Subject: Tool changer for our heavy handling robots

Hello,

We run large robots in a car body plant. Each now has to swap between several grippers without anyone entering the cell. We need a pneumatic robot tool changer: one half stays on the wrist, and one half goes on each tool. We expect to take 300 pairs a year.

It must carry 700 kg, with 4,000 N·m of bending and 3,500 N·m of torsion, accelerations included. The tool must return to within 0.02 mm. The robot may stop 2 mm short of the tool and 2 mm to one side, and a parked tool can be 20 K warmer or colder than the wrist. We count on 600,000 changes. A tool must stay on if the air fails, and must not be released away from its stand.

The wrist is ISO 9409-1 with a 200 mm bolt circle, a 125 mm pilot and a 12 mm dowel. Some robots have M16 threads, others M12. Tools bolt to the same circle with M12 screws and two 12 mm dowels. The pair may add 160 mm of reach and weigh 36 kg complete. Seen along the wrist axis it must fit within 450 x 360 mm, without our plugs and hoses.

Plant air is normally 5.5 bar, sags to 4.5 and never exceeds 6.9. It arrives by a G 1/4 fitting. Each tool needs eight separate air lines, G 3/8 on both sides. It also needs 24 V, two signals of its own, its stand switch and a tool number up to 15. The controller must know whether the changer is locked, unlocked and has a tool. Expect dust, oil mist and splashes of water, at 5 to 45 °C.

A complete pair should cost no more than 5,000 euros to make. We understand you have general machining, grinding, sheet metal and assembly in house, and regular suppliers for castings, forgings, mouldings, heat treatment, plating and electronics.

Regards,
Handling equipment purchasing

## Design

**What holds the faces shut**

Bending tries to open the joint about the edge of the plate. On a 264 mm square plate that edge is 131 mm from the axis. The clamp must therefore exceed 4,000 / 0.131 = 30.5 kN, plus 6.9 kN for the hanging weight: 37.4 kN, at 4.5 bar.

A piston pulling directly would need 37,400 / 0.45 = 83,000 mm², a bore of 325 mm. That leaves no room for air lines within 360 mm. The force has to be multiplied, so a smaller piston drives a wedge: a cam pushes balls outward under a conical race in the tool and draws it in.

I use twelve 25.4 mm balls. Six would carry twice the load each and raise the contact pressure by about a quarter, and that pressure is already the joint's hardest limit.

**One stroke, three tapers**

The balls move 7.4 mm. A single 6° cone would need 7.4 / tan 6° = 70 mm of stroke, 40 mm more than I can afford in length. The cam therefore changes angle along a 30 mm stroke:

- A 58° entry throws the balls out.
- A 22° taper lifts the tool, while the balls bear on the race's rounded start at up to 47°. At a friction of 0.11 it needs about 6.9 × tan(47° + 6°) × tan(22° + 6°) = 5 kN.
- A 6° cone clamps against the race's 38° cone.

The 160 mm piston gives 2.01 kN per bar: 9.0 kN at 4.5 bar and 11.1 kN at 5.5 bar. With greased friction of 0.08 the clamp is 11.1 / tan 10.6° / tan 42.6° = 64 kN. At 4.5 bar and 0.11 it is still about 43 kN.

The balls meet the race 7.1 mm before the piston's stop. This reserve lets the race lie about 0.38 mm too shallow, by tolerances and wear.

For lost air I considered a spring behind the piston. It would add length and work against every unlocking. Instead an 8° reverse taper lies between the lifting taper and the clamping cone. Without air the balls settle about 0.3 mm below its crest, and the tool's weight cannot push them back over it. The price is that the faces part by about 0.6 mm.

**Hard steel for the lock, aluminium round it**

Steel bodies would weigh about 35 kg by themselves, so both are aluminium 6061. Cage, cam and race are 440C, hardened to 58 to 60 HRC and ground. The robot's bolts pass through the cage's 22 mm flange, so the clamp goes from the balls through the cage into the bolts and does not hang on threads in the master body. Three M6 screws only hold the cage during handling. Twelve M12 screws hold the race. At 6.9 bar the clamp is 64 × 6.9 / 5.5 = 80 kN, or 6.7 kN each.

The cylinder is honed straight into the master body and hard anodised. Unlocking at 6.9 bar presses the piston on its floor with 13 kN, so the groove round the floor's island has R1.5 roots. The piston's 12 mm web bends both ways at every change and has R3 roots in its front dish.

**Returning to the same place**

Two pins on a diagonal, 291 mm apart, take the torsion: 3,500 / 0.291 = 12 kN each. Each has a 21 mm land, of which 3.5 mm bears in a hardened bushing, at 12,000 / (21 × 3.5) = 163 MPa. The play is 0.012 mm.

Two round bushings would jam. A 20 K difference changes the pitch by 291 × 0.000023 × 20 = 0.13 mm. One bushing's bore is therefore 0.2 mm longer each way along the line of the pins.

**Air and signals round the edge**

Air blocks stand 62 mm off the plates. On two opposite flats they would make 388 mm, so all eight lines share one flat, in two staggered rows. Rubber seals in the master block meet cones in the tool block.

The valve sits on the top flat in a 32 mm adapter, with the control module above it. It has two coils and two positions, so a power cut leaves it where it was. The adapter lifts the master's contacts to 48.5 mm off the flat. A spacer under the tool's module would match this with another block and more screws; I put the pads at 48.5 mm in a 66 mm housing instead. Ten sprung contacts carry the tool's circuits. Their plungers have 1.1 mm of travel and use 0.8 mm, so they still touch when the faces part by 0.6 mm.

Two sensors read the piston at its ends, and two in the corners read targets in the tool. Their leads run in a 10 mm channel round the master to plugs in the control module's back. The unlock coil is fed through the tool stand's switch. An empty master bypasses that switch through two relays in series, each held by its own "no tool" signal.

**Made for 300 pairs**

At this volume and price I avoid casting patterns and dies for the metal parts. Bodies, blocks and housings are milled from plate and bar, round parts are turned, and covers and foam gaskets are laser cut. This asks for open pockets, rounded inside corners and straight drillings closed by plugs. Only the port seals and the contact block's V-ring need moulds. Balls, O-rings, valve, sensors, sockets and contacts are bought.

**Assembly and service**

The master body takes its plugs and the cage's dowel, then the piston. The cage follows with its balls loaded from inside, then the cam over the stem with one M12 screw. Pins, sensors and lead tabs come next. The valve adapter, control module and air block are built aside and screwed to their ledges; the control module's cap and back cover go on last, once the coil leads are plugged in. The tool plate takes its bushings, targets and race, then its two modules.

A worn sprung contact pulls out from the front. With the changer off the robot and the cam and the cage's screws removed, three M6 jacking threads lift the cage to reach the piston seal.

**Check against the brief**

Two changes named below are not yet in the model: it lacks the pins and bushings that would keep the tool centred, should the buyer need them, and the larger balls or hollowed race and cam that would lower the contact pressure.

- Payload 700 kg: met by calculation for a centred tool; lifting needs about 5 kN, and 9.0 kN is there at 4.5 bar. Pulling in an off-centre tool is to be tested.
- Bending 4,000 N·m: 43 kN of clamp against 37.4 kN at the lowest pressure and poor grease. The margin depends on friction; to be tested.
- Torsion 3,500 N·m: met by calculation for torsion alone, 163 MPa on the pin lands, where 420 steel yields at about 345 MPa even unhardened; with the tool's weight sideways at the same time, to be tested.
- Return within 0.02 mm: 0.012 mm of play with both halves equally warm; to be tested. Missed with 20 K between them: the tool's centre then lies 146 × 0.000023 × 20 = 0.07 mm off, until the temperatures even out. Question to the buyer, to be answered before release: can the robot wait for that before precise work, or must 0.02 mm hold at once? The latter needs pins and bushings that keep the tool centred on the axis, still to be worked out.
- 2 mm short: met; the balls catch the race from 2.5 mm.
- 2 mm aside: the pin tips enter from 4.5 mm off centre, but the cage has only 0.25 mm of room all round in the race, so the robot or the stand must give way sideways; to be tested. Also open with the buyer: can either yield by 2 mm?
- Coupling with a 20 K difference: met, 0.13 mm against 0.2 mm.
- Reach: met, 142 mm of 160. Mass: met, 32.3 kg of 36. Envelope: met, 401 x 326 mm within 450 x 360.
- Wrist and tool patterns, G 1/4 supply: met, with M16 and M12 holes, a 125 mm pilot and a 12 mm dowel hole for the wrist, and M12 threads and two 12 mm dowel holes for the tool, all bolts on 200 mm. Tool circuits and status signals: contacts, sensors and sockets are provided; the boards' circuits are to be tested.
- Eight G 3/8 lines: provided; sealing to be tested. The closed blocks lie 0.3 mm apart, so rims flush with their recesses would not be pinched. The seals' rims are therefore 2.1 mm thick in recesses 1.5 mm deep: they stand 0.6 mm out and are pinched by 0.6 - 0.3 = 0.3 mm. At 23.6 mm across they meet the flat face round the tool block's 21 mm cones.
- Tool kept without air: by the reverse taper; to be tested with 700 kg and the full bending moment.
- No release away from the stand: provided in the wiring; to be tested. Manual overrides on the valve would bypass it, and a push on one could drop the tool. The valve is therefore bought without them, and the adapter has no holes to them; unlocking a dead changer on its stand takes 24 V at the coil. A set-up plug that bridged the stand's switch would let a command in manual mode drop the tool too, so the yellow plug bridges the stop circuit only. With it in, an empty master still unlocks, but a tool comes off only when the lead to the stand's switch is back in its place.
- 600,000 changes: to be tested. I estimate about 4,700 MPa between ball and race at 5.5 bar, above the 4,200 MPa usual as a rolling bearing's static limit. At 6.9 bar it is about 5,100 MPa. The surfaces will bed in, but it isn't shown that the spare stroke can take that up for so long. Larger balls, or a race and cam hollowed to fit them, have to be worked out before release.
- Dust, mist and splashes: gaskets and O-rings are provided; to be tested.
- 5 to 45 °C: met by the NBR seals, usual from -30 to 100 °C; not shown for boards, valve and sensors, whose orders must name it.
- 5,000 euros: not costed; machining times and part prices must be added up before release. Work from stock, few moulds, bought standard parts and hard steel kept to the lock, pins and bushings serve it.

design.py (build123d, millimetres) builds the pieces and their assembly, and ends with product, the parts list, where each made piece names the folder of its shop programs. Its other words: bodies: what moves as one, the first standing still; joins: how the copies of a body hold; joints: a tree, each at 0 in the pose drawn; after: joints that move first; loose: taken away before the rest moves; stops: copies that meet at the end of a range; followers: pushed along until they touch; cables: drawn only; order: each copy with the way it comes from, and how far; show: about six seconds of the product at work; stands: false if it is held, hung or bolted down; mounted: what a wall, door or bench holds; bends: pressed aside as the other moves; part_of: the larger machine; yearly: how many are made in a year; spec: the ratings, loads, sizes and flows of such a product; turn: leaves its place by turning; drives: what moves each axis; tools: tool points with their payload. Part 1 of 3:

FILE: design.py
"""Pneumatic robot tool changer, 700 kg class: master plate and tool plate with their air and signal modules."""

import math
from dataclasses import dataclass

from build123d import *


# A plate's own frame has its origin in the middle of the coupling face, Y up and Z out of that face.
# A module's own frame has its origin on the edge of its ledge, Y away from the plate and the same Z.


def ring(diameter, angles, *z):
    """Places on a circle about the Z axis."""
    return [(diameter / 2 * math.cos(math.radians(a)), diameter / 2 * math.sin(math.radians(a)), *z) for a in angles]


def tan(degrees):
    return math.tan(math.radians(degrees))


def cos(degrees):
    return math.cos(math.radians(degrees))


def sin(degrees):
    return math.sin(math.radians(degrees))


def blend_centre(corner, before, after, radius):
    """Of the arc that rounds an (r, z) corner between two tapers, given by their angles to the axis."""
    middle, reach = (before + after) / 2, radius / cos((before - after) / 2)
    return corner[0] - reach * cos(middle), corner[1] - reach * sin(middle)


@dataclass
class Holes:
    """A pattern of like holes, with their mouths at `at` in a face that looks along `face`."""
    name: str
    face: str
    at: list
    d: float
    depth: float  # of the full diameter
    thread: tuple = ()  # size, pitch, depth
    cbore: tuple = ()  # diameter, depth
    sink: float = 0  # diameter of a 90 degree countersink
    reamed: float = 0  # depth of the reamed part
    flat: bool = False  # flat floor in place of the drill's point
    bored: bool = False  # the counterbore is a fit
    lead: tuple = ()  # length, and angle to the axis, of the taper that leads an O-ring into the counterbore


PITCH = {3: 0.5, 4: 0.7, 5: 0.8, 6: 1, 8: 1.25, 12: 1.75}
DRILL_POINT = 140
REAM_STOCK = 0.2
LEAD_IN, BREAK = 0.5, 1  # chamfers
EDGE_BREAK = 0.3  # square edges that a hand or a lead meets are broken by this much, on the mill or by tumbling
PRESS_LEAD = 1.5  # length of the taper that starts a press fit
BOTH = (-1, 1)


def tapped(name, face, at, size, depth, drilled=None, **more):
    """ISO coarse threads; the drill goes three pitches deeper."""
    return Holes(name, face, at, round(size - PITCH[size], 1), drilled or depth + 3 * PITCH[size], (size, PITCH[size], depth), **more)


# ---- Both plates
BODY = 264
FLAT = BODY / 2
CORNER = 25.4
EDGE = 0.8
STACK = 142  # between the two mounting faces, locked
BOLT_CIRCLE = 200  # ISO 9409-1-200
PIN_AT = 103
READY_AT = 108

# ---- Module ledge, the same on every flat but the master's top one
LEDGE_DEPTH = 16
LEDGE_PLAY = 0.3
TONGUE_WIDTH = 88
TONGUE_APEX = 4.5
TONGUE_ARC = 75
TONGUE_TIP = 3.2
TONGUE_ROOT = 20  # how far the tongue's outline runs on into the module
RELIEF = 3.3
LEDGE_SCREWS = [(s * 36.6, -6.8) for s in BOTH]
LEDGE_DOWELS = [(s * 28, -5.6) for s in BOTH]
LEDGE_SEAT = 7.5  # of the screw heads
DOWEL_END = 22
DOWEL_HOLE = 4.3  # a module seats on the flat, so its dowels float in the ledge and only place it along that flat
AIR_TONGUE = 15  # the valve adapter's tongue has two lobes for the air ports
AIR_NOTCH, AIR_NOTCH_AT = 12, (0, -18)
AIR_SCALLOP, AIR_SCALLOP_AT = 20, [(s * 28, -33) for s in BOTH]
AIR_X, AIR_Y = 15.5, -10  # lock air on the left, unlock air on the right
PASSAGE = 4.2
PORT_SEAL = (7.2, 1.15)  # recess for a 4 x 1.5 O-ring

# ---- Lock
BALL = 25.4
BALL_ANGLES = [22.5 + 30 * k for k in range(12)]
BALL_Z = 25
BALL_HOLE, BALL_MOUTH, BALL_LIP = 25.5, 24.8, 82.5  # ground after hardening; the narrow mouth keeps the ball captive
CAGE_D, CAGE_BORE, CAGE_HEIGHT, CAGE_NOSE = 170, 134, 50, 5.5
CAGE_FLOOR = 11
FLANGE_D, FLANGE_T = 233, 22
FLANGE_PLAY = 0.08
STROKE = 30
BORE = 160  # honed
STEM = 40
STEM_PLAY, CAM_PLAY = 0.2, 0.08  # the cam's land takes the side load, and the stem touches only its seal
STEM_GROOVE_D, STEM_GROOVE_W, STEM_GROOVE_ROOT = 44.8, 4, 0.4
STEM_SEAL_Z = -(CAGE_FLOOR + FLANGE_T) / 2

# From its nose, the cam's entry cone throws the balls out, the next taper lifts the tool, and the reverse taper keeps it without air.
# A short ramp then leads to the locking cone.
CAM_LENGTH, CAM_FRONT = 30, 49.5
CAM_NOSE_R, CAM_KNEE_R, CAM_CREST_R = 57.5, 63.8, 65.9
ENTRY_ANGLE, LIFT_ANGLE, REVERSE_ANGLE, RAMP_ANGLE, LOCK_ANGLE = 58, 22, 8, 15, 6
REVERSE_LENGTH, RAMP_LENGTH = 5, 3.2
KNEE_BLEND, CAM_BLEND = 2, 6  # the larger one rounds the crest and the ramp's top
CAM_DISH_D, CAM_DISH_DEPTH, CAM_DISH_EDGE, CAM_DISH_ROOT = 99, 18, 1.5, 2
CAM_SOCKET = 3
CAM_BACK_EDGE = BREAK  # this chamfer clears the one in the root of the cage's bore
CAM_BACK, CAM_LAND_R = CAM_FRONT - CAM_LENGTH, (CAGE_BORE - CAM_PLAY) / 2
CAM_NOSE = (CAM_NOSE_R, CAM_LENGTH)
CAM_KNEE = (CAM_KNEE_R, CAM_LENGTH - (CAM_KNEE_R - CAM_NOSE_R) / tan(ENTRY_ANGLE))
CAM_CREST = (CAM_CREST_R, CAM_KNEE[1] - (CAM_CREST_R - CAM_KNEE_R) / tan(LIFT_ANGLE))
CAM_DIP = (CAM_CREST_R - REVERSE_LENGTH * tan(REVERSE_ANGLE), CAM_CREST[1] - REVERSE_LENGTH)
CAM_CONE = (CAM_DIP[0] + RAMP_LENGTH * tan(RAMP_ANGLE), CAM_DIP[1] - RAMP_LENGTH)
CAM_LAND = (CAM_LAND_R, CAM_CONE[1] - (CAM_LAND_R - CAM_CONE[0]) / tan(LOCK_ANGLE))
CAM_BLENDS = [(CAM_KNEE, ENTRY_ANGLE, LIFT_ANGLE, KNEE_BLEND), (CAM_CREST, LIFT_ANGLE, -REVERSE_ANGLE, CAM_BLEND), (CAM_CONE, RAMP_ANGLE, LOCK_ANGLE, CAM_BLEND)]
CAM_VENT = Holes("vent", "+Z", [(0, 32, CAM_LENGTH - CAM_DISH_DEPTH)], 5, CAM_LENGTH - CAM_DISH_DEPTH + 0.5)
CAM_SCREW_HOLE = 13.5
CAM_DOWEL, CAM_DOWEL_SUNK = [(0, -14)], 8  # it keys the piston to the cam, which a pin spanner holds by its vent against the screw's torque
CAM_DOWEL_HOLE = Holes("dowel", "-Z", [(*p, CAM_SOCKET) for p in CAM_DOWEL], 5.2, 5)

RACE_D, RACE_BORE, RACE_T, RACE_MOUTH = 241, 170.5, 24, 2
RACE_LAND, RACE_ANGLE = 13.9, 38  # where the cone meets the bore, and its angle to the face
RACE_CROWN, RACE_CROWN_W = 7, 0.8  # radius and width of the cone's rounded start, on which the balls lift the tool
RACE_RELIEF_D = 185
RACE_PLAY = 0.08
RACE_SCREWS = ring(212, BALL_ANGLES)
RACE_HOLES = Holes("race screws", "+Z", [(*p, 0) for p in RACE_SCREWS], 13.5, RACE_T + 0.5, sink=27.2)

# Radii of the balls' centres
KNEE_CENTRE, CREST_CENTRE = (blend_centre(*blend) for blend in CAM_BLENDS[:2])
BALL_OUT = CAM_CONE[0] + (CAM_BACK + CAM_CONE[1] - BALL_Z) * tan(LOCK_ANGLE) + BALL / 2 / cos(LOCK_ANGLE)  # piston at its front stop
BALL_IN = KNEE_CENTRE[0] + math.sqrt((BALL / 2 + KNEE_BLEND) ** 2 - (BALL_Z - CAM_BACK + STROKE - KNEE_CENTRE[1]) ** 2)  # unlocked
BALL_CREST = CREST_CENTRE[0] + CAM_BLEND + BALL / 2
BALL_LOCKED = RACE_BORE / 2 + (BALL_Z - RACE_LAND - BALL / 2 / cos(RACE_ANGLE)) / tan(RACE_ANGLE)  # wedged under the race
BALL_CAUGHT = BALL_LIP - math.sqrt(BALL ** 2 - BALL_MOUTH ** 2) / 2  # against the lip
BALL_REST = [BALL_OUT if angle < 180 else BALL_CAUGHT for angle in BALL_ANGLES]  # with no tool on, their weight lays them on the cam or the lip
BALL_SLACK, BALL_GIVE = (BALL_HOLE - BALL) / 2 / tan(RACE_ANGLE), 0.2  # for the play in its hole, and the give of ball, cam and race at full force
STALL = (BALL_OUT - BALL_LOCKED) / tan(LOCK_ANGLE)  # the piston is this short of its stop when the balls meet the race
SPARE_STROKE = STALL - (BALL_SLACK + BALL_GIVE) / tan(LOCK_ANGLE)  # left at full force

# The race may lie this much too deep or too shallow, by tolerances and wear, and the lock still passes its crest and clamps.
TOO_DEEP, TOO_SHALLOW = (BALL_LOCKED + BALL_SLACK - BALL_CREST) * tan(RACE_ANGLE), SPARE_STROKE * tan(LOCK_ANGLE) * tan(RACE_ANGLE)
SET_BAR, BAR = 5.5, 6.9  # usual and highest air pressure
FRICTION_ANGLE = math.degrees(math.atan(0.08))  # hard steel in molybdenum grease
THRUST = math.pi / 4 * BORE ** 2 / 10  # newtons a bar
CLAMP = SET_BAR * THRUST / tan(LOCK_ANGLE + FRICTION_ANGLE) / tan(RACE_ANGLE + FRICTION_ANGLE)
assert min(TOO_DEEP, TOO_SHALLOW) > 0.35 and CLAMP > 62000 and BALL_IN + BALL / 2 < CAGE_D / 2

# ---- Piston, with z = 0 on the hub that stops against the cage
PISTON_D, PISTON_RELIEF_D = BORE - 0.2, BORE - 1.6  # air passes the rim by its eased back end, and in front by the bore's wider mouth
PISTON_HUB_D, PISTON_GAP, PISTON_RIM = 56, 1, 24
PISTON_DISH_D, PISTON_FRONT_DISH, PISTON_BACK_DISH = 136, 6, 7
PISTON_DISH_ROOT, STEM_ROOT = 3, BREAK  # radii where each change bends the web both ways; the stem's lies within the cage's chamfer
PISTON_GROOVE_D, PISTON_GROOVE_W, PISTON_SEAL_Z = BORE - 5.8, 4.7, -15.5
PISTON_BACK = PISTON_GAP + PISTON_RIM
SEAL_RAMP = 2  # length of the lead-ins that seals pass
PISTON_LAND = (-20, -11.5)
# The locked sensor reads the collar in front of the waist, which has the piston's full diameter, from about 2 to 7 before the stop.
# With no tool caught, with a worn lock, or on the reverse taper, the collar lies outside that range and the sensor is off.
PISTON_WAIST_D, PISTON_COLLAR = 150, -5
STEM_LENGTH = FLANGE_T + CAM_BACK + CAM_SOCKET
STEM_THREAD = tapped("cam screw", "+Z", [(0, 0, STEM_LENGTH)], 12, 34, sink=12.5)
STEM_DOWEL_HOLE = Holes("cam dowel", "+Z", [(*p, STEM_LENGTH) for p in CAM_DOWEL], 4.98, CAM_DOWEL_SUNK + 2, reamed=CAM_DOWEL_SUNK + 0.5, sink=5.6)

# ---- Master body
MASTER_T, MASTER_SIDE, MASTER_BOSS_D = 85, 62, 263
EAR_T, EAR_FROM, EAR_R = 18, 88, 19  # the ready sensors stand in thin corners
BORE_END = FLANGE_T + PISTON_BACK + STROKE + PISTON_GAP
ISLAND_D, STOP_PAD_D = 132, 40  # they fill the piston's back and stop it
STOP_PAD = FLANGE_T + PISTON_BACK - PISTON_BACK_DISH + STROKE
ISLAND = STOP_PAD + PISTON_GAP
FLOOR_ROOT, SPIGOT_ROOT = 1.5, 0.8  # radii round the island and in the spigot's seat, where each change bends the cylinder's floor
MOUTH_D, MOUTH_END = BORE + 2 * SEAL_RAMP * tan(30), 33.5  # the piston's seal passes the cross holes in this wider mouth without touching them
FLANGE_SEAL_D, FLANGE_SEAL_W, FLANGE_SEAL_DEPTH = 171, 4, 2.3
CHANNEL_Z, CHANNEL_W, CHANNEL_DEPTH = -53, 10, 6.5  # for the sensor leads
CHANNEL_GAP = (56, 82)  # where the leads leave the channel, on both sides of the top flat
SENSOR_FLOOR, SENSOR_POCKET_Y, SENSOR_POCKET_Z, SENSOR_POCKET_R = 118, (-12, 28), (-80, -23.5), 6
SENSOR_Y, SENSOR_Z, SENSOR_SCREWS = 14, (-29.5, -74), 8  # locked, unlocked
SENSOR_D, SENSOR_REACH, SENSOR_HEAD = 6.5, 38.6, (24, 10, 7)
SENSOR_GLAND, SENSOR_LEAD = (9, 2), (1, 20)  # diameter and length of the O-ring's room; length and angle of its lead-in (ISO 3601-2)
SENSOR_SEAL = (SENSOR_GLAND[0], SENSOR_LEAD[0] + SENSOR_GLAND[1])
SENSOR_COLLAR_D = 8.9  # it fills the lead-in, so that the air can't push the ring back into the taper
CROSS_X, CROSS_PLUG_Y = 14, 130  # the air drillings pass midway between two robot bolts
UNLOCK_AIR_Z, LOCK_AIR_Z = -29, -74.5
CROSS_HOLES = [(CROSS_X, UNLOCK_AIR_Z), (-CROSS_X, LOCK_AIR_Z)]
TAB_W, TAB_L, TAB_T, TAB_SUNK, TAB_SCREW_Z, TAB_END = 10, 23, 1.21, 3, -42.5, 5
TOP_TAB = 84.5  # one stands on the top flat at each end of the valve adapter
SIDE_TABS = (92, 62, -55)
BIG_BOLTS = ring(BOLT_CIRCLE, range(0, 360, 30))  # M16
SMALL_BOLTS = ring(BOLT_CIRCLE, [a for a in range(15, 360, 30) if a not in (135, 315)])  # M12
RIM_SCREWS, RIM_SEAT = ring(220.8, (98.5, 171.5)), 6.5
DEEP_SCREW, DEEP_SEAT = ring(BOLT_CIRCLE, (315,)), 12.5
CAGE_DOWEL = ring(BOLT_CIRCLE, (135,))
JACK_HOLES = ring(222, (81.5, 201.5, 321.5))
PINS = [(s * PIN_AT, s * PIN_AT) for s in BOTH]
READY = [(s * READY_AT, -s * READY_AT) for s in BOTH]
PIN_D, PIN_LAND, PIN_LENGTH, PIN_TIP_D, PIN_TIP_R = 21, 5, 56, 14, 4  # the land is short, so that a tool which comes in tilted does not bind
PIN_SHANK_D = 28
PIN_SHANK_L, PIN_SEAT_PLAY = 30, 0.01  # the whole shank bears in a bored seat
PIN_NECK_D, PIN_NECK, PIN_STUD_END = 9.4, 4, 48
PIN_STUD = 12
PIN_KEY, PIN_KEY_DEPTH = 4, 5
PILOT_D, PILOT_T, SPIGOT_D, SPIGOT_T, SPIGOT_SEAT = 125, 6, 40, 3, 3.5  # pilot of ISO 9409-1-200
PILOT_PLAY = 0.05
PILOT_SCREWS = [(s * 35, 0) for s in BOTH]
PILOT_HOLES = Holes("screws", "+Z", [(*p, PILOT_T) for p in PILOT_SCREWS], 4.5, PILOT_T + 0.5, sink=9.4)
MASTER_LEDGES, TOOL_LEDGES = (90, 180, 270), (0, 90, 180, 270)  # turned from the top flat; the master's top flat takes the valve adapter


def at_level(places, z):
    return [(x, y, z) for x, y in places]


def on_flats(places, turns):
    """Places of a ledge, seen in the plate's frame."""
    return [tuple((Rot(0, 0, a) * Pos(x, FLAT + y)).position)[:2] for a in turns for x, y in places]


def ledge_holes(screws, dowels):
    return [tapped("module screws", "+Z", at_level(screws, -LEDGE_DEPTH), 6, 13.5, sink=6 + 2 * EDGE_BREAK),
            Holes("module dowels", "+Z", at_level(dowels, -LEDGE_DEPTH), DOWEL_HOLE, DOWEL_END - LEDGE_DEPTH + 0.8)]


def tongue_holes(face):
    return [Holes("ledge screws", "+Z", at_level(LEDGE_SCREWS, -face), 6.6, LEDGE_DEPTH - face + 0.5, cbore=(10.5, LEDGE_SEAT - face)),
            Holes("ledge dowels", "+Z", at_level(LEDGE_DOWELS, -face), 3.98, LEDGE_DEPTH - face + 2, reamed=LEDGE_DEPTH - face + 1)]


AIR_PORT_Y = FLAT + AIR_Y
SENSOR_HOLES = Holes("lock sensors", "+X", [(SENSOR_FLOOR, SENSOR_Y, z) for z in SENSOR_Z], SENSOR_D + 0.2, 40.5, cbore=SENSOR_SEAL, lead=SENSOR_LEAD)
MASTER_HOLES = [
    Holes("robot bolts M16", "+Z", at_level(BIG_BOLTS, -FLANGE_T), 17.5, MASTER_T - FLANGE_T + 0.3),
    Holes("robot bolts M12", "+Z", at_level(SMALL_BOLTS, -FLANGE_T), 13.5, MASTER_T - FLANGE_T + 0.3),
    tapped("cage screws", "+Z", at_level(RIM_SCREWS, -FLANGE_T), 6, 16.5),
    tapped("deep cage screw", "+Z", at_level(DEEP_SCREW, -FLANGE_T), 6, 22.5),
    Holes("cage dowel", "+Z", at_level(CAGE_DOWEL, -FLANGE_T), 7.98, 16, reamed=14, sink=9),
    tapped("pin seats", "+Z", at_level(PINS, 0), PIN_STUD, PIN_STUD_END + 3, cbore=(PIN_SHANK_D + PIN_SEAT_PLAY, PIN_SHANK_L), sink=PIN_SHANK_D + 2 * LEAD_IN, bored=True),
    Holes("ready sensors", "+Z", at_level(READY, 0), 7, EAR_T + 5, thread=(8, 1, EAR_T + 2.5), sink=8 + 2 * EDGE_BREAK),
    *ledge_holes(on_flats(LEDGE_SCREWS, TOOL_LEDGES), on_flats(LEDGE_DOWELS, TOOL_LEDGES)),
    Holes("unlock air down", "+Z", [(AIR_X, AIR_PORT_Y, -LEDGE_DEPTH)], PASSAGE, 15, cbore=PORT_SEAL),
    Holes("lock air down", "+Z", [(-AIR_X, AIR_PORT_Y, -LEDGE_DEPTH)], PASSAGE, 28, cbore=PORT_SEAL),
    tapped("lock air up", "-Z", [(-AIR_X, AIR_PORT_Y, -MASTER_T)], 5, 6, drilled=43, sink=5 + 2 * EDGE_BREAK),
    Holes("robot dowel", "-Z", at_level(CAGE_DOWEL, -MASTER_T), 12.01, 16, reamed=14, sink=13),  # ISO 9409-1-200
    tapped("pilot screws", "-Z", at_level(PILOT_SCREWS, -MASTER_T), 4, 7.5),
    Holes("plug seats", "+Y", [(x, FLAT, z) for x, z in CROSS_HOLES], 8, FLAT - CROSS_PLUG_Y, flat=True),
    tapped("air into the bore", "+Y", [(x, CROSS_PLUG_Y, z) for x, z in CROSS_HOLES], 6, 5.6, drilled=52.6),
    tapped("top tabs", "+Y", [(s * TOP_TAB, FLAT, TAB_SCREW_Z) for s in BOTH], 3, 8),
    SENSOR_HOLES,
    tapped("sensor screws", "+X", [(SENSOR_FLOOR, SENSOR_Y + s * SENSOR_SCREWS, z) for z in SENSOR_Z for s in BOTH], 3, 6),
    tapped("side tabs", "+X", [(FLAT - TAB_SUNK, y, TAB_SCREW_Z) for y in SIDE_TABS], 3, 8),
]
CAGE_HOLES = [
    Holes("robot bolts M16", "+Z", at_level(BIG_BOLTS, 0), 17.5, FLANGE_T + 0.5, cbore=(25, 16.5)),
    Holes("robot bolts M12", "+Z", at_level(SMALL_BOLTS, 0), 13.5, FLANGE_T + 0.5, cbore=(19, 14)),
    Holes("rim screws", "+Z", at_level(RIM_SCREWS, 0), 6.6, FLANGE_T + 0.5, cbore=(10.5, RIM_SEAT)),
    Holes("deep screw", "+Z", at_level(DEEP_SCREW, 0), 6.6, FLANGE_T + 0.5, cbore=(10.5, DEEP_SEAT)),
    Holes("dowel", "+Z", at_level(CAGE_DOWEL, 0), 8.3, FLANGE_T + 0.5),
    tapped("jacking holes", "+Z", at_level(JACK_HOLES, 0), 6, FLANGE_T + 2),
]

# ---- Air blocks
BLOCK_L, BLOCK_W, BLOCK_T, BLOCK_FACE, BLOCK_EDGE = 158.8, 62.2, 45.6, 0.15, 1
BLOCK_LIP_W, BLOCK_LIP_T = 17, 6.6  # on the master's block only
PORT_PITCH, PORT_ROWS, PORT_LEVELS = 36.8, (15.5, 34), (-14.5, -33)
PORT_BORE, PORT_CONE = 10, 21
G38, G14 = (16.66, 1.337), (13.16, 1.337)  # pipe threads, ISO 228
SEAL_BORE, SEAL_DEPTH, SEAL_GRIP = 16, 10, 0.08
SEAL_D, SEAL_NOSE_D, SEAL_HEIGHT, SEAL_RIB = 23.6, 14, 4.5, 0.6
SEAL_RECESS_D, SEAL_RIM, SEAL_PROUD = 24, 1.5, 0.6  # the rim stands out of its recess, and the closed blocks pinch it
COLLAR_D, COLLAR_BORE, COLLAR_L, COLLAR_GRIP = 12, 10, 9, 0.4


def ports(hand, row):
    """Along the block; hand is 1 on the master and -1 on the tool."""
    return [hand * PORT_PITCH * (k - 1.25 - row / 2) for k in range(4)]


def air_block_holes(hand):
    sunk = SEAL_RIM * (hand > 0)
    mouth = dict(cbore=(SEAL_BORE, SEAL_DEPTH - sunk), sink=SEAL_BORE + 2 * LEAD_IN) if sunk else dict(sink=PORT_CONE)
    holes = tongue_holes(BLOCK_FACE)
    for row, (y, z) in enumerate(zip(PORT_ROWS, PORT_LEVELS)):
        if sunk:
            holes.append(Holes(f"seal recesses, row {row + 1}", "+Z", [(x, y, -BLOCK_FACE) for x in ports(hand, row)], SEAL_RECESS_D, sunk, flat=True))
        holes += [Holes(f"face ports, row {row + 1}", "+Z", [(x, y, -BLOCK_FACE - sunk) for x in ports(hand, row)], PORT_BORE, -z + 3 - sunk, **mouth),
                  Holes(f"G 3/8 ports, row {row + 1}", "+Y", [(x, BLOCK_W, z) for x in ports(hand, row)], 15, 16, thread=(*G38, 12.5)),
                  Holes(f"passages, row {row + 1}", "+Y", [(x, BLOCK_W - 16, z) for x in ports(hand, row)], 11, BLOCK_W - 16 - y + 3)]
    return holes


# ---- Valve adapter
ADAPTER_H, ADAPTER_BACK, MODULE_FACE = 32, 56, 1.5
VALVE_Y, VALVE_SEAT = 13, -34
VALVE_POCKET = (110, 18, 4.2)
VALVE_L, VALVE_BODY_L, VALVE_W, VALVE_H, VALVE_GRIP = 104, 66, 16, 21.5, 17
VALVE_SUPPLY_X, VALVE_SCREW_X, VALVE_LEAD_X, VALVE_LEAD_Z = 28, 6.5, 42, -40
LEAD_HOLE, WIRE_SEAL_GRIP, WIRE_D, WIRE_PITCH = 8, 0.6, 1.2, 2
GALLERY_Z, RISER_Z, RISER_PLUG_Y = -23, -10, 25
CORNER_SCREWS = [(s * 61.5, z) for s in BOTH for z in (-6, -42)]
VALVE_PORTS = [(s * x, VALVE_Y) for s in BOTH for x in (AIR_X, VALVE_SUPPLY_X)]
VALVE_SCREWS = [(s * VALVE_SCREW_X, VALVE_Y) for s in BOTH]
ADAPTER_HOLES = [
    *tongue_holes(MODULE_FACE),
    *ledge_holes([(x, ADAPTER_H + y) for x, y in LEDGE_SCREWS], [(x, ADAPTER_H + y) for x, y in LEDGE_DOWELS]),
    tapped("lock and unlock air", "+Z", [(s * AIR_X, VALVE_Y, -MODULE_FACE) for s in BOTH], 5, 5.6, drilled=24),
    Holes("valve ports", "-Z", at_level(VALVE_PORTS, VALVE_SEAT), PASSAGE, 12, cbore=PORT_SEAL),
    Holes("ledge ports", "-Z", [(s * AIR_X, AIR_Y, -LEDGE_DEPTH) for s in BOTH], PASSAGE, 7),
    tapped("valve screws", "-Z", at_level(VALVE_SCREWS, VALVE_SEAT), 4, 9.5),
    tapped("risers", "+Y", [(s * AIR_X, ADAPTER_H, RISER_Z) for s in BOTH], 5, 12.5, drilled=ADAPTER_H - AIR_Y + 1),
    tapped("module screws M5", "+Y", [(x, ADAPTER_H, z) for x, z in CORNER_SCREWS], 5, 11.5),
    Holes("coil leads", "+Y", [(s * VALVE_LEAD_X, ADAPTER_H, VALVE_LEAD_Z) for s in BOTH], LEAD_HOLE, 10.5),
    *[hole for s, face, use in ((1, "+X", "inlet"), (-1, "-X", "exhaust")) for hole in (
        Holes(f"G 1/4 {use}", face, [(s * BLOCK_L / 2, VALVE_Y, GALLERY_Z)], 11.8, 15, thread=(*G14, 12)),
        Holes(f"{use} gallery", face, [(s * (BLOCK_L / 2 - 15), VALVE_Y, GALLERY_Z)], 6, BLOCK_L / 2 - 15 - VALVE_SUPPLY_X + 2.5))],
]

# ---- Signal modules
HOUSING_W, HOUSING_BACK, HOUSING_MID = 132, 47, -24
CONTROL_H = 65  # on the master
SIGNAL_H = 66
NOTCH_DEPTH, NOTCH_R = 9, 4.8
CAVITY_W, CAVITY_Y, CAVITY_R, CAVITY_FLOOR = 100, (4, 55), 6, -14.5
CAVITY_RISE = {1: 0, -1: 5}  # of the cavity, its gasket and its cover, on the master and on the tool
RAIL_Z, RAIL_GAP = -17.5, 77  # the board lies on two rails
CONTACT_X, PROBE_Y = 31, 16.5
PAD_Y = ADAPTER_H + PROBE_Y
CONTACT_Y = {1: PROBE_Y, -1: PAD_Y}
CONTACTS = [*ring(18.4, range(0, 360, 40)), (0, 0)]
INSULATOR_D, INSULATOR_BACK, INSULATOR_GRIP, TAIL_HOLE = 25, 10, 0.06, 22
BLOCK_PIN_D, BLOCK_PIN_AT = 2.5, 13.2  # a pin in the seat's wall clocks each contact block by a notch
BLOCK_PIN_END = {1: 13, -1: 12.5}
RECESS_D, CONTROL_RECESS, SIGNAL_RECESS, DRAIN_W = 32, 5, 2.5, 4
V_RING_D, V_RING_H, V_RING_BODY, V_RING_STRETCH = 30.4, 8.2, 4, 1  # moulded to suit the recess, which is too small for a stock ring; its lip seals on the floor of the tool's recess
CONTACT_HEAD_D, PLUNGER_D, PROBE_COLLAR = 3, 1.6, 0.4
CONTACT_D, CONTACT_GRIP, CONTACT_TAIL_D, CONTACT_TAIL = 2.4, 0.05, 1, 20.5
PROBE_TIP, PAD_TIP = 0, 0.8  # beyond the coupling face: the live probes end in it, clear of any module's metal, and the pads press them in
PROBE_MOUTH = PROBE_COLLAR - MODULE_FACE
PROBE_STROKE = PROBE_TIP - PROBE_MOUTH
PLUNGER_GUIDE, PLUNGER_FOOT, PLUNGER_PLAY = 2, (1.9, 2), 0.05  # the foot's diameter and length; it stops behind the guide
COVER_W, COVER_Y, COVER_T, COVER_R = 130, (0.5, 59.5), 3.04, 3
GASKET_T, GASKET_W, GASKET_SEAT, GASKET_PLAY = 1.5, 2.5, 1, 0.1  # foam rings in rebates, so that the lids clamp on metal
COVER_Z = -HOUSING_BACK
PLATE_SEAL = (15, 1.15)  # recess for a 12 x 1.5 O-ring
COVER_SCREWS = [(s * 55, y) for s in BOTH for y in (12, 44)]
SENSOR_SOCKETS = [(x, 38) for x in (-30, -10, 10, 30)]  # ready 1, locked, ready 2, unlocked
BOARD_W, BOARD_Y, BOARD_R, BOARD_T = 98, {1: (5, 53), -1: (10, 59.5)}, 5.5, 1.6
BOARD_SCREW_X, BOARD_SCREW_Y = 43.5, {1: ((33, 46.5), (11.5, 39)), -1: ((16.5, 32), (16.5, 44))}
WINDOW_T, WINDOW_Z, WINDOW_R, WINDOW_SCREW_IN = 6, (-45, -3), 3, 4.2
CONTROL_WINDOW, SIGNAL_WINDOW = (31.5, 56.5), (-56.5, -7)
CONTROL_SIGHT, SIGNAL_SIGHT, SIGHT_Z, SIGHT_R = (36, 47), (-46, -17), (-34, -15), 4.2
CAP_X, CAP_L, CAP_TOP_L, CAP_SHOULDER, CAP_H = -13, 88, 72, 15, 25
CAP_POCKET, CAP_POCKET_DEPTH = (62, 28, 6), 18
CAP_SCREWS = [(s * 40, HOUSING_MID + t * 16) for s in BOTH for t in BOTH]
RECEPTACLES = [s * 18.5 for s in BOTH]
TOOL_SOCKETS, TOOL_SOCKET_Z = (8, 39.5), -30
STOP_SOCKET_Y, SIDE_Z = 53, -26
PLATE_Y, PLATE_Z, PLATE_T, PLATE_R = (1.5, 41.5), (-39.5, -9), 6.5, 2
PLATE_SCREWS = [(y, z) for y in (5.5, 37.5) for z in (-35.5, -13)]
PLATE_SOCKETS = {1: (14, 30), -1: (28.5,)}  # heights on the right and on the left
M8_SOCKET, M12_SOCKET, STOP_SOCKET, RECEPTACLE = (10, 0.75), (16, 1.5), (12, 1), (20, 1.5)  # their panel threads


def board_screws(hand):
    """They keep clear of the contacts on one rail and of the lamps on the other."""
    return [(s * hand * BOARD_SCREW_X, y) for s, heights in zip(BOTH, BOARD_SCREW_Y[hand]) for y in heights]


def cover_screws(hand):
    return [(x, y + CAVITY_RISE[hand]) for x, y in COVER_SCREWS]


def window_screws(span):
    return [(x, z) for x in (span[0] + WINDOW_SCREW_IN, span[1] - WINDOW_SCREW_IN) for z in (WINDOW_Z[0] + WINDOW_SCREW_IN, WINDOW_Z[1] - WINDOW_SCREW_IN)]


def block_pin(hand):
    return -hand * CONTACT_X, CONTACT_Y[hand] - BLOCK_PIN_AT


def housing_holes(hand, height, recess, window):
    return [
        *tongue_holes(MODULE_FACE),
        Holes("block pin", "+Z", [(*block_pin(hand), -recess)], BLOCK_PIN_D - 0.02, BLOCK_PIN_END[hand] - recess + 0.7, reamed=BLOCK_PIN_END[hand] - recess + 0.1),
        tapped("board screws", "-Z", at_level(board_screws(hand), RAIL_Z), 4, 7.6),
        tapped("cover screws", "-Z", at_level(cover_screws(hand), -HOUSING_BACK), 3, 8),
        Holes("corner screws", "+Y", [(x, height - NOTCH_DEPTH, z) for x, z in CORNER_SCREWS], 5.5, height - NOTCH_DEPTH + 0.5),
        tapped("window screws", "+Y", [(x, height, z) for x, z in window_screws(window)], 3, 7.5),
    ]


CONTROL_HOLES = [
    *housing_holes(1, CONTROL_H, CONTROL_RECESS, CONTROL_WINDOW),
    tapped("cap screws", "+Y", [(CAP_X + x, CONTROL_H, z) for x, z in CAP_SCREWS], 4, 11.4),
    Holes("coil leads", "-Y", [(s * VALVE_LEAD_X, 0, VALVE_LEAD_Z) for s in BOTH], LEAD_HOLE, 6),
    Holes("stop circuit socket", "+X", [(HOUSING_W / 2, STOP_SOCKET_Y, SIDE_Z)], 11, 21, thread=(*STOP_SOCKET, 10)),
    *[hole for s, face in ((1, "+X"), (-1, "-X")) for hole in (
        Holes("socket tails", face, [(s * HOUSING_W / 2, y, SIDE_Z) for y in PLATE_SOCKETS[s]], 11, 18, cbore=PLATE_SEAL),
        tapped("plate screws", face, [(s * HOUSING_W / 2, y, z) for y, z in PLATE_SCREWS], 3, 6.5))],
]
SIGNAL_HOLES = [
    *housing_holes(-1, SIGNAL_H, SIGNAL_RECESS, SIGNAL_WINDOW),
    Holes("M12 sockets", "+Y", [(x, SIGNAL_H, TOOL_SOCKET_Z) for x in TOOL_SOCKETS], 14.5, 17, thread=(*M12_SOCKET, 13)),
]
CAP_HOLES = [
    Holes("screws", "+Y", [(x, CAP_SHOULDER, z) for x, z in CAP_SCREWS], 4.5, CAP_SHOULDER + 0.5),
    Holes("receptacles", "+Y", [(x, CAP_H, HOUSING_MID) for x in RECEPTACLES], 18.5, 13, thread=(*RECEPTACLE, 10.2)),
]


def plate_holes(side):
    """A socket plate lies with X along the module's height and Y along its depth."""
    places = [(y, side * z, PLATE_T) for y, z in PLATE_SCREWS]
    return [Holes("screws", "+Z", places, 3.4, PLATE_T + 0.5, cbore=(6.2, 1)),
            Holes("M8 sockets", "+Z", [(y, side * SIDE_Z, PLATE_T) for y in PLATE_SOCKETS[side]], 9.2, PLATE_T + 3, thread=(*M8_SOCKET, PLATE_T + 1.6))]


def window_holes(span):
    return [Holes("screws", "+Z", [(x, -z, WINDOW_T) for x, z in window_screws(span)], 3.4, WINDOW_T + 0.3, sink=6.8)]


def contact_holes(hand, length):
    return Holes("contacts", "-Z", [(-hand * x, y, 0) for x, y in CONTACTS], round(CONTACT_D - CONTACT_GRIP, 2), length + 0.3)


# Hand, length, and length of the notch from the back; the probe block's notch ends under the V-ring.
PROBE_BLOCK = (1, INSULATOR_BACK - MODULE_FACE, INSULATOR_BACK - CONTROL_RECESS + 0.3)
PAD_BLOCK = (-1, INSULATOR_BACK - SIGNAL_RECESS, INSULATOR_BACK - SIGNAL_RECESS)


# Plugs on the boards, in the module's frame
CONTROL_PLUGS = {"power": (-26, 48), "signals": (2, 48), "ready 1": (-28, 33), "locked": (-12, 33), "ready 2": (4, 33), "unlocked": (20, 33),
                 "lock coil": (-12, 9.5), "unlock coil": (28, 9.5), "right sockets": (28, 22), "left socket": (-27, 40.5), "stop": (27, 42)}
SIGNAL_PLUGS = {"signals": (2, 29), "interlock": (28, 29)}

# ---- Tool body
TOOL_T, TOOL_SIDE, TOOL_BOSS_D = STACK - MASTER_T, 48, 238
BALL_ROOM, NOSE_ROOM_D, LIP_T, OPENING_D = 37, 174, 3, 127
BUSHING_D, BUSHING_L, BUSHING_MOUTH = 30, 25, 1
BUSHING_PLAY, BUSHING_GRIP = 0.012, 0.04
BUSHING_CLOSURE = 0.3 * BUSHING_GRIP  # pressing closes the bore by this much, so it is ground that much larger
BUSHING_FLOAT = 0.2  # one bore is this much longer each way along the line of the pins, for errors of pitch and 25 K between the plates
TARGET_D, TARGET_L, TARGET_GRIP = 11, 8, 0.04
BUSHING_SUNK, TARGET_SUNK = 0.5, 0.2  # under the coupling face, so that neither they nor the pins' shoulders keep the faces apart
BUSHING_SEAT, TARGET_SEAT = BUSHING_L + BUSHING_SUNK, TARGET_L + TARGET_SUNK
TOOL_PINS, TARGETS = [(-x, y) for x, y in PINS], [(-x, y) for x, y in READY]
TOOLING = [a - 15 for a in BALL_ANGLES]  # midway between the race screws; two dowels locate the tooling
FLAT_HOLES = [(s * 100, z) for s in BOTH for z in (-6, -17, -28)]  # spare fixings at both ends of the air block's flat
BUSHING_SEATS = Holes("bushing seats", "+Z", at_level(TOOL_PINS, 0), 26, TOOL_SIDE + 0.5, cbore=(BUSHING_D, BUSHING_SEAT), sink=BUSHING_D + 2 * LEAD_IN, flat=True, bored=True)
LIP_HOLES = Holes("cover holes", "-Z", ring(133.5, range(0, 360, 45), -TOOL_T), 3.4, LIP_T + 0.5, sink=3.4 + 2 * EDGE_BREAK)
TOOL_HOLES = [
    tapped("race screws", "+Z", at_level(RACE_SCREWS, -RACE_T), 12, 24, drilled=TOOL_T - RACE_T + 0.3),
    BUSHING_SEATS,
    Holes("target seats", "+Z", at_level(TARGETS, 0), TARGET_D, TARGET_SEAT, reamed=TARGET_SEAT - 0.7, sink=TARGET_D + 2 * LEAD_IN, flat=True),
    LIP_HOLES,
    *ledge_holes(on_flats(LEDGE_SCREWS, TOOL_LEDGES), on_flats(LEDGE_DOWELS, TOOL_LEDGES)),
    tapped("tooling bolts", "-Z", ring(BOLT_CIRCLE, TOOLING[1:6] + TOOLING[7:], -TOOL_T), 12, 19),
    Holes("tooling dowels", "-Z", ring(BOLT_CIRCLE, TOOLING[::6], -TOOL_T), 12.01, 16, reamed=14, sink=13),
    tapped("module screws M5", "+Y", [(x, FLAT, z) for x, z in CORNER_SCREWS], 5, 14.5),
    tapped("spare fixings", "+X", [(FLAT, y, z) for y, z in FLAT_HOLES], 3, 7, sink=3 + 2 * EDGE_BREAK),
]

TOOL_X, TOOL_Y, TOOL_TURN = 310, -42, -21
APPROACH = 70

WAYS = {"+X": (1, 0, 0), "-X": (-1, 0, 0), "+Y": (0, 1, 0), "-Y": (0, -1, 0), "+Z": (0, 0, 1), "-Z": (0, 0, -1)}
UP = (Align.CENTER, Align.CENTER, Align.MIN)
DOWN = (Align.CENTER, Align.CENTER, Align.MAX)


# ======== Features that several pieces share

def section(points):
    """Half of a round piece, as (radius, z) corners."""
    with BuildSketch(Plane.XZ) as half:
        with BuildLine():
            Polyline(*points, close=True)
        make_face()
    return half.sketch


class Drilled(BasePartObject):
    """One hole of a pattern, with its countersink or lead-in, counterbore, thread and drill point."""

    def __init__(self, hole):
        steps = [hole.cbore] if hole.cbore else []
        steps += [(hole.thread[0], hole.thread[2])] if hole.thread else []
        steps += [(hole.d, hole.reamed), (hole.d - REAM_STOCK, hole.depth)] if 0 < hole.reamed < hole.depth else [(hole.d, hole.depth)]
        top, angle = hole.lead or (max(hole.sink - steps[0][0], 0) / 2, 45)
        points = [(0, 0)] + ([(steps[0][0] / 2 + top * tan(angle), 0)] if top else [])
        for d, depth in steps:
            points += [(d / 2, -top), (d / 2, -depth)]
            top = depth
        points.append((0, -top - (0 if hole.flat else d / 2 / tan(DRILL_POINT / 2))))
        with BuildPart() as room:
            revolve(section(points), Axis.Z)
        super().__init__(room.part, mode=Mode.SUBTRACT)


def drill(*patterns):
    for holes in patterns:
        with Locations(*[Plane(p, z_dir=WAYS[holes.face]).location for p in holes.at]):
            Drilled(holes)


def patch(xs, ys, radius=0):
    """A rectangle from xs[0] to xs[1] and ys[0] to ys[1]."""
    with BuildSketch() as sketch:
        with Locations((sum(xs) / 2, sum(ys) / 2)):
            Rectangle(abs(xs[1] - xs[0]), abs(ys[1] - ys[0]))
        if radius:
            fillet(sketch.vertices(), radius)
    return sketch.sketch


def about(middle, width):
    return middle - width / 2, middle + width / 2


def level(z):
    return Plane.XY.offset(z)


def top_face(y):
    """A face that looks along +Y; sketches on it run along Z, then X."""
    return Plane((0, y, 0), x_dir=(0, 0, 1), z_dir=(0, 1, 0))


def side_face(x):
    """A face that looks along +X; sketches on it run along Y, then Z."""
    return Plane((x, 0, 0), x_dir=(0, 1, 0), z_dir=(1, 0, 0))


def plate_outline(inset=0):
    with BuildSketch() as outline:
        Rectangle(BODY - 2 * inset, BODY - 2 * inset)
        chamfer(outline.vertices(), CORNER - inset * (2 - math.sqrt(2)))
    return outline.sketch


def tongue(play=0):
    """A module's tongue; with play, the ledge that takes it."""
    with BuildSketch() as outline:
        Rectangle(TONGUE_WIDTH + 2 * play, 2 * TONGUE_ROOT)
        with Locations((0, -TONGUE_APEX - TONGUE_ARC)):
            Circle(TONGUE_ARC - play, mode=Mode.SUBTRACT)
        fillet(outline.vertices().group_by(Axis.Y)[0], TONGUE_TIP + play)
    return outline.sketch


def air_tongue(play=0):
    with BuildSketch() as outline:
        Rectangle(TONGUE_WIDTH + 2 * play, 2 * (AIR_TONGUE + play))
        with Locations(AIR_NOTCH_AT):
            Circle(AIR_NOTCH - play, mode=Mode.SUBTRACT)
        with Locations(*AIR_SCALLOP_AT):
            Circle(AIR_SCALLOP - play, mode=Mode.SUBTRACT)
        fillet(outline.vertices().group_by(Axis.Y)[0], TONGUE_TIP + play)
    return outline.sketch


def reliefs():
    """Where the cutter runs out beside the tongue."""
    with BuildSketch() as notches:
        with Locations(*[(s * (TONGUE_WIDTH / 2 + RELIEF), 0) for s in BOTH]):
            Circle(RELIEF)
    return notches.sketch


def flat(turn):
    return Rot(0, 0, turn) * Pos(0, FLAT)


def master_ledges():
    return [flat(0) * air_tongue(LEDGE_PLAY), *[flat(a) * tongue(LEDGE_PLAY) for a in MASTER_LEDGES]]


def tool_ledges():
    return [flat(a) * tongue(LEDGE_PLAY) for a in TOOL_LEDGES]


def ear_notches():
    return [patch((s * EAR_FROM, s * BODY), (-s * EAR_FROM, -s * BODY), EAR_R) for s in BOTH]


def side_tab_seats():
    with BuildSketch(side_face(FLAT - TAB_SUNK)) as seats:
        add([patch(about(y, TAB_W + 0.4), (-MASTER_SIDE - 6, TAB_SCREW_Z + TAB_END + 0.2), TAB_W / 2) for y in SIDE_TABS])
    return seats.sketch


def sensor_pocket():
    return side_face(SENSOR_FLOOR) * patch(SENSOR_POCKET_Y, SENSOR_POCKET_Z, SENSOR_POCKET_R)


def channel_gaps():
    with BuildSketch(top_face(FLAT - CHANNEL_DEPTH)) as gaps:
        add([patch((-MASTER_SIDE - 6, CHANNEL_Z), [s * x for x in CHANNEL_GAP]) for s in BOTH])
    return gaps.sketch


def module_outline(width, height):
    with BuildSketch() as outline:
        Rectangle(width, height, align=(Align.CENTER, Align.MIN))
        chamfer(outline.vertices().group_by(Axis.Y)[-1], BLOCK_EDGE)
    return outline.sketch


def module_blank(width, height, face, back, shape, edge=0):
    """A module's block with its tongue."""
    with BuildPart() as blank:
        extrude(level(-face) * module_outline(width, height), amount=face - back)
        if edge:
            chamfer([e for e in blank.faces().sort_by(Axis.Z)[-1].edges() if e.center().Y > 0.1], edge)
        extrude(level(-face) * shape, amount=face - LEDGE_DEPTH)
        extrude(reliefs(), amount=-LEDGE_DEPTH, mode=Mode.SUBTRACT)
    return blank.part


def corner_notches():
    """On a housing's top face."""
    return [patch((z - NOTCH_R, z + 20) if z > HOUSING_MID else (z - 20, z + NOTCH_R), (x - math.copysign(NOTCH_R, x), x + math.copysign(20, x)), NOTCH_R) for x, z in CORNER_SCREWS]


def opening(xs, ys, radius, wider):
    return patch((xs[0] - wider, xs[1] + wider), (ys[0] - wider, ys[1] + wider), radius + wider)


def cavity(width=CAVITY_W, wider=0):
    return opening(about(0, width), CAVITY_Y, CAVITY_R, wider)


def sight_opening(span, wider=0):
    return opening(SIGHT_Z, span, SIGHT_R, wider)


def cap_pocket(x=0, wider=0):
    return opening(about(HOUSING_MID, CAP_POCKET[1]), about(x, CAP_POCKET[0]), CAP_POCKET[2], wider)


def valve_pocket():
    return patch(about(0, VALVE_POCKET[0]), about(VALVE_Y, VALVE_POCKET[1]), VALVE_POCKET[2])


def drain():
    return patch((CONTACT_X, HOUSING_W), about(PAD_Y, DRAIN_W))


def cover_outline():
    return patch(about(0, COVER_W), COVER_Y, COVER_R)

# ======== Master plate

def make_master_body():
    with BuildPart() as body:
        extrude(plate_outline(), amount=-MASTER_SIDE)
        chamfer(body.faces().sort_by(Axis.Z)[-1].edges(), EDGE)
        with BuildSketch(level(CHANNEL_Z)):  # cable channel
            Rectangle(BODY + 2, BODY + 2)
            add(plate_outline(CHANNEL_DEPTH), mode=Mode.SUBTRACT)
        extrude(amount=CHANNEL_W / 2, both=True, mode=Mode.SUBTRACT)
        with Locations((0, 0, -MASTER_SIDE)):
            Cylinder(MASTER_BOSS_D / 2, MASTER_T - MASTER_SIDE, rotation=(0, 0, 45), align=DOWN)
        for notch in ear_notches():
            extrude(level(-EAR_T) * notch, amount=-MASTER_T, mode=Mode.SUBTRACT)
        for ledge in master_ledges():
            extrude(ledge, amount=-LEDGE_DEPTH, mode=Mode.SUBTRACT)
        seat, groove = (FLANGE_D + FLANGE_PLAY) / 2, about(FLANGE_SEAL_D / 2, FLANGE_SEAL_W)
        revolve(section([  # flange seat, seal groove and cylinder
            (0, 0), (seat + LEAD_IN, 0), (seat, -LEAD_IN), (seat, -FLANGE_T),
            (groove[1], -FLANGE_T), (groove[1], -FLANGE_T - FLANGE_SEAL_DEPTH), (groove[0], -FLANGE_T - FLANGE_SEAL_DEPTH), (groove[0], -FLANGE_T),
            (MOUTH_D / 2 + LEAD_IN, -FLANGE_T), (MOUTH_D / 2, -FLANGE_T - LEAD_IN), (MOUTH_D / 2, -MOUTH_END), (BORE / 2, -MOUTH_END - SEAL_RAMP), (BORE / 2, -BORE_END),
            (ISLAND_D / 2, -BORE_END), (ISLAND_D / 2, -ISLAND), (STOP_PAD_D / 2, -ISLAND), (STOP_PAD_D / 2, -STOP_PAD), (0, -STOP_PAD)]), Axis.Z, mode=Mode.SUBTRACT)
        fillet(body.edges(Select.LAST).filter_by(GeomType.CIRCLE).group_by(Axis.Z)[0], FLOOR_ROOT)
        with Locations((0, 0, -MASTER_T)):
            Cylinder(SPIGOT_D / 2, SPIGOT_SEAT, align=UP, mode=Mode.SUBTRACT)
        fillet(body.edges(Select.LAST).filter_by(GeomType.CIRCLE).group_by(Axis.Z)[-1], SPIGOT_ROOT)
        for pocket in (sensor_pocket(), side_tab_seats(), channel_gaps()):
            extrude(pocket, amount=FLAT, mode=Mode.SUBTRACT)
        drill(*MASTER_HOLES)
    return body.part


def make_ball_cage():
    stem, groove, deep, root = STEM / 2, about(STEM_SEAL_Z, STEM_GROOVE_W), STEM_GROOVE_D / 2, STEM_GROOVE_ROOT
    with BuildPart() as cage:
        revolve(section([
            (stem + BREAK, -FLANGE_T), (FLANGE_D / 2 - LEAD_IN, -FLANGE_T), (FLANGE_D / 2, LEAD_IN - FLANGE_T), (FLANGE_D / 2, -LEAD_IN), (FLANGE_D / 2 - LEAD_IN, 0),
            (CAGE_D / 2 + BREAK, 0), (CAGE_D / 2, BREAK), (CAGE_D / 2, CAGE_HEIGHT - CAGE_NOSE), (CAGE_D / 2 - CAGE_NOSE, CAGE_HEIGHT),
            (CAGE_BORE / 2 + BREAK, CAGE_HEIGHT), (CAGE_BORE / 2, CAGE_HEIGHT - BREAK), (CAGE_BORE / 2, BREAK - CAGE_FLOOR), (CAGE_BORE / 2 - BREAK, -CAGE_FLOOR),
            (stem, -CAGE_FLOOR), (stem, groove[1]), (deep - root, groove[1]), (deep, groove[1] - root), (deep, groove[0] + root), (deep - root, groove[0]),
            (stem, groove[0]), (stem, BREAK - FLANGE_T)]), Axis.Z)
        for angle in BALL_ANGLES:
            with Locations(Rot(0, 0, angle) * Pos(0, 0, BALL_Z) * Rot(0, 90, 0)):
                Cylinder(BALL_HOLE / 2, BALL_LIP, align=UP, mode=Mode.SUBTRACT)
                Cylinder(BALL_MOUTH / 2, CAGE_D, align=UP, mode=Mode.SUBTRACT)
        drill(*CAGE_HOLES)
    return cage.part


def make_cam():
    floor, dish = CAM_LENGTH - CAM_DISH_DEPTH, CAM_DISH_D / 2
    with BuildPart() as cam:
        with BuildSketch(Plane.XZ) as half:
            with BuildLine():
                Polyline(CAM_NOSE, CAM_KNEE, CAM_CREST, CAM_DIP, CAM_CONE, CAM_LAND, (CAM_LAND_R, CAM_BACK_EDGE), (CAM_LAND_R - CAM_BACK_EDGE, 0),
                         (STEM / 2 + LEAD_IN, 0), (STEM / 2, LEAD_IN), (STEM / 2, CAM_SOCKET - LEAD_IN), (STEM / 2 - LEAD_IN, CAM_SOCKET),
                         (CAM_SCREW_HOLE / 2, CAM_SOCKET), (CAM_SCREW_HOLE / 2, floor),
                         (dish - CAM_DISH_ROOT, floor), (dish, floor + CAM_DISH_ROOT), (dish, CAM_LENGTH - CAM_DISH_EDGE), (dish + CAM_DISH_EDGE, CAM_LENGTH), close=True)
            make_face()
            for corner, _, _, radius in CAM_BLENDS:
                fillet(half.vertices().sort_by_distance(corner)[0], radius)
        revolve(axis=Axis.Z)
        drill(CAM_VENT, CAM_DOWEL_HOLE)
    return cam.part


def make_piston():
    stem, rim, eased, groove = (STEM - STEM_PLAY) / 2, PISTON_D / 2, PISTON_RELIEF_D / 2, about(PISTON_SEAL_Z, PISTON_GROOVE_W)
    back, front = PISTON_LAND
    with BuildPart() as piston:
        revolve(section([
            (0, STEM_LENGTH), (stem - BREAK, STEM_LENGTH), (stem, STEM_LENGTH - SEAL_RAMP), (stem, 0), (PISTON_HUB_D / 2, 0), (PISTON_HUB_D / 2, -PISTON_GAP),
            (rim, -PISTON_GAP), (rim, PISTON_COLLAR), (PISTON_WAIST_D / 2, PISTON_COLLAR), (PISTON_WAIST_D / 2, front),
            (rim, front), (rim, groove[1]), (PISTON_GROOVE_D / 2, groove[1]), (PISTON_GROOVE_D / 2, groove[0]), (rim, groove[0]),
            (rim, back), (eased, back - SEAL_RAMP), (eased, -PISTON_BACK),
            (PISTON_DISH_D / 2, -PISTON_BACK), (PISTON_DISH_D / 2, PISTON_BACK_DISH - PISTON_BACK), (0, PISTON_BACK_DISH - PISTON_BACK)]), Axis.Z)
        fillet(piston.edges().filter_by(GeomType.CIRCLE).sort_by_distance((stem, 0, 0))[0], STEM_ROOT)
        with BuildSketch():
            Circle(PISTON_DISH_D / 2)
            Circle(PISTON_HUB_D / 2, mode=Mode.SUBTRACT)
        extrude(amount=-PISTON_FRONT_DISH, mode=Mode.SUBTRACT)
        fillet(piston.edges(Select.LAST).group_by(Axis.Z)[0], PISTON_DISH_ROOT)
        drill(STEM_THREAD, STEM_DOWEL_HOLE)
    return piston.part


def pin_nose():
    """From the tip's flat, round the tip, to the end of the taper."""
    return (PIN_TIP_D / 2 - PIN_TIP_R, PIN_LENGTH), (PIN_TIP_D / 2, PIN_LENGTH - PIN_TIP_R), (PIN_D / 2, PIN_LAND)


PIN_KEY_HOLE = Holes("key socket", "+Z", [(0, 0, PIN_LENGTH)], 4.1, PIN_KEY_DEPTH + 2)


def make_alignment_pin():
    tip, shoulder, foot = pin_nose()
    shank_r, neck = PIN_SHANK_D / 2, -PIN_SHANK_L - PIN_NECK
    with BuildPart() as pin:
        with BuildSketch(Plane.XZ):
            with BuildLine():
                RadiusArc(tip, shoulder, PIN_TIP_R)
                Polyline(shoulder, foot, (PIN_D / 2, LEAD_IN), (PIN_D / 2 + LEAD_IN, 0),
                         (shank_r, 0), (shank_r, BREAK - PIN_SHANK_L), (shank_r - BREAK, -PIN_SHANK_L), (PIN_NECK_D / 2, -PIN_SHANK_L), (PIN_NECK_D / 2, neck),
                         (PIN_STUD / 2, neck), (PIN_STUD / 2, (PIN_STUD - PIN_NECK_D) / 2 - PIN_STUD_END), (PIN_NECK_D / 2, -PIN_STUD_END), (0, -PIN_STUD_END), (0, PIN_LENGTH), tip)
            make_face()
        revolve(axis=Axis.Z)
        drill(PIN_KEY_HOLE)
        with BuildSketch(level(PIN_LENGTH)):
            RegularPolygon(PIN_KEY / 2, 6, major_radius=False)
        extrude(amount=-PIN_KEY_DEPTH, mode=Mode.SUBTRACT)
    return pin.part


def make_pilot_boss():
    pilot, spigot = (PILOT_D - PILOT_PLAY) / 2, (SPIGOT_D - PILOT_PLAY) / 2
    with BuildPart() as boss:
        revolve(section([(0, PILOT_T), (pilot - BREAK, PILOT_T), (pilot, PILOT_T - BREAK), (pilot, 0), (spigot, 0), (spigot, LEAD_IN - SPIGOT_T), (spigot - LEAD_IN, -SPIGOT_T), (0, -SPIGOT_T)]), Axis.Z)
        drill(PILOT_HOLES)
    return boss.part


def tab_outline():
    with BuildSketch() as outline:
        with Locations((0, TAB_END - TAB_L / 2)):
            SlotOverall(TAB_L, TAB_W, rotation=90)
        Circle(3.4 / 2, mode=Mode.SUBTRACT)
    return outline.sketch


def make_cable_tab():
    with BuildPart() as tab:
        extrude(tab_outline(), amount=TAB_T)
    return tab.part


# ======== Tool plate

def make_tool_body():
    seat = (RACE_D + RACE_PLAY) / 2
    with BuildPart() as body:
        extrude(plate_outline(), amount=-TOOL_SIDE)
        chamfer(body.faces().sort_by(Axis.Z)[-1].edges(), EDGE)
        Cylinder(TOOL_BOSS_D / 2, TOOL_T, align=DOWN)
        for ledge in tool_ledges():
            extrude(ledge, amount=-LEDGE_DEPTH, mode=Mode.SUBTRACT)
        revolve(section([  # race seat, room for the balls and the cage, and the opening in the lip
            (0, 0), (seat + LEAD_IN, 0), (seat, -LEAD_IN), (seat, -RACE_T), (RACE_RELIEF_D / 2, -RACE_T), (RACE_RELIEF_D / 2, -BALL_ROOM),
            (NOSE_ROOM_D / 2, -BALL_ROOM), (NOSE_ROOM_D / 2, LIP_T - TOOL_T), (OPENING_D / 2, LIP_T - TOOL_T), (OPENING_D / 2, -TOOL_T), (0, -TOOL_T)]), Axis.Z, mode=Mode.SUBTRACT)
        drill(*TOOL_HOLES)
    return body.part


RACE_CONE = [(r, -RACE_LAND - (r - RACE_BORE / 2) * tan(RACE_ANGLE)) for r in (RACE_BORE / 2 + RACE_CROWN_W, RACE_RELIEF_D / 2)]
CROWN_CENTRE = (RACE_CONE[0][0] + RACE_CROWN * sin(RACE_ANGLE), RACE_CONE[0][1] + RACE_CROWN * cos(RACE_ANGLE))
CROWN_ANGLE = math.degrees(math.asin(sin(RACE_ANGLE) + RACE_CROWN_W / RACE_CROWN))  # at the bore, which the balls reach at a gap of 2.54


def on_crown(angle):
    return CROWN_CENTRE[0] - RACE_CROWN * sin(angle), CROWN_CENTRE[1] - RACE_CROWN * cos(angle)


def make_race():
    bore, out = RACE_BORE / 2, RACE_D / 2
    with BuildPart() as race:
        with BuildSketch(Plane.XZ):
            with BuildLine():
                ThreePointArc(on_crown(CROWN_ANGLE), on_crown((CROWN_ANGLE + RACE_ANGLE) / 2), RACE_CONE[0])
                Polyline(*RACE_CONE, (RACE_RELIEF_D / 2, -RACE_T), (out - LEAD_IN, -RACE_T), (out, LEAD_IN - RACE_T), (out, -LEAD_IN), (out - LEAD_IN, 0),
                         (bore + RACE_MOUTH, 0), (bore, -RACE_MOUTH), on_crown(CROWN_ANGLE))
            make_face()
        revolve(axis=Axis.Z)
        drill(RACE_HOLES)
    return race.part


def make_pin_bushing():
    bore, out = (PIN_D + BUSHING_PLAY) / 2, (BUSHING_D + BUSHING_GRIP) / 2
    with BuildPart() as bushing:
        revolve(section([(bore + BUSHING_MOUTH, 0), (bore, -BUSHING_MOUTH), (bore, -BUSHING_L), (out - LEAD_IN, -BUSHING_L), (out, PRESS_LEAD - BUSHING_L), (out, 0)]), Axis.Z)
    return bushing.part


def make_slotted_bushing():
    """It takes torsion only. The press mandrel fits its long bore, and so sets it along the line of the pins."""
    with BuildPart() as bushing:
        add(make_pin_bushing())
        with BuildSketch():
            SlotCenterToCenter(2 * BUSHING_FLOAT, PIN_D + BUSHING_PLAY)
        extrude(amount=-BUSHING_L, mode=Mode.SUBTRACT)
    return bushing.part


def make_sensor_target():
    out = (TARGET_D + TARGET_GRIP) / 2
    with BuildPart() as target:
        revolve(section([(0, 0), (out - LEAD_IN, 0), (out, -LEAD_IN), (out, PRESS_LEAD - TARGET_L), (out - LEAD_IN, -TARGET_L), (0, -TARGET_L)]), Axis.Z)
    return target.part


# ======== Air blocks

def make_master_air_block():
    back = BLOCK_FACE + BLOCK_T
    with BuildPart() as block:
        add(module_blank(BLOCK_L, BLOCK_W, BLOCK_FACE, back, tongue(), EDGE))
        extrude(level(-back) * patch(about(0, BLOCK_L), (0, BLOCK_LIP_W)), amount=-BLOCK_LIP_T)
        drill(*air_block_holes(1))
    return block.part
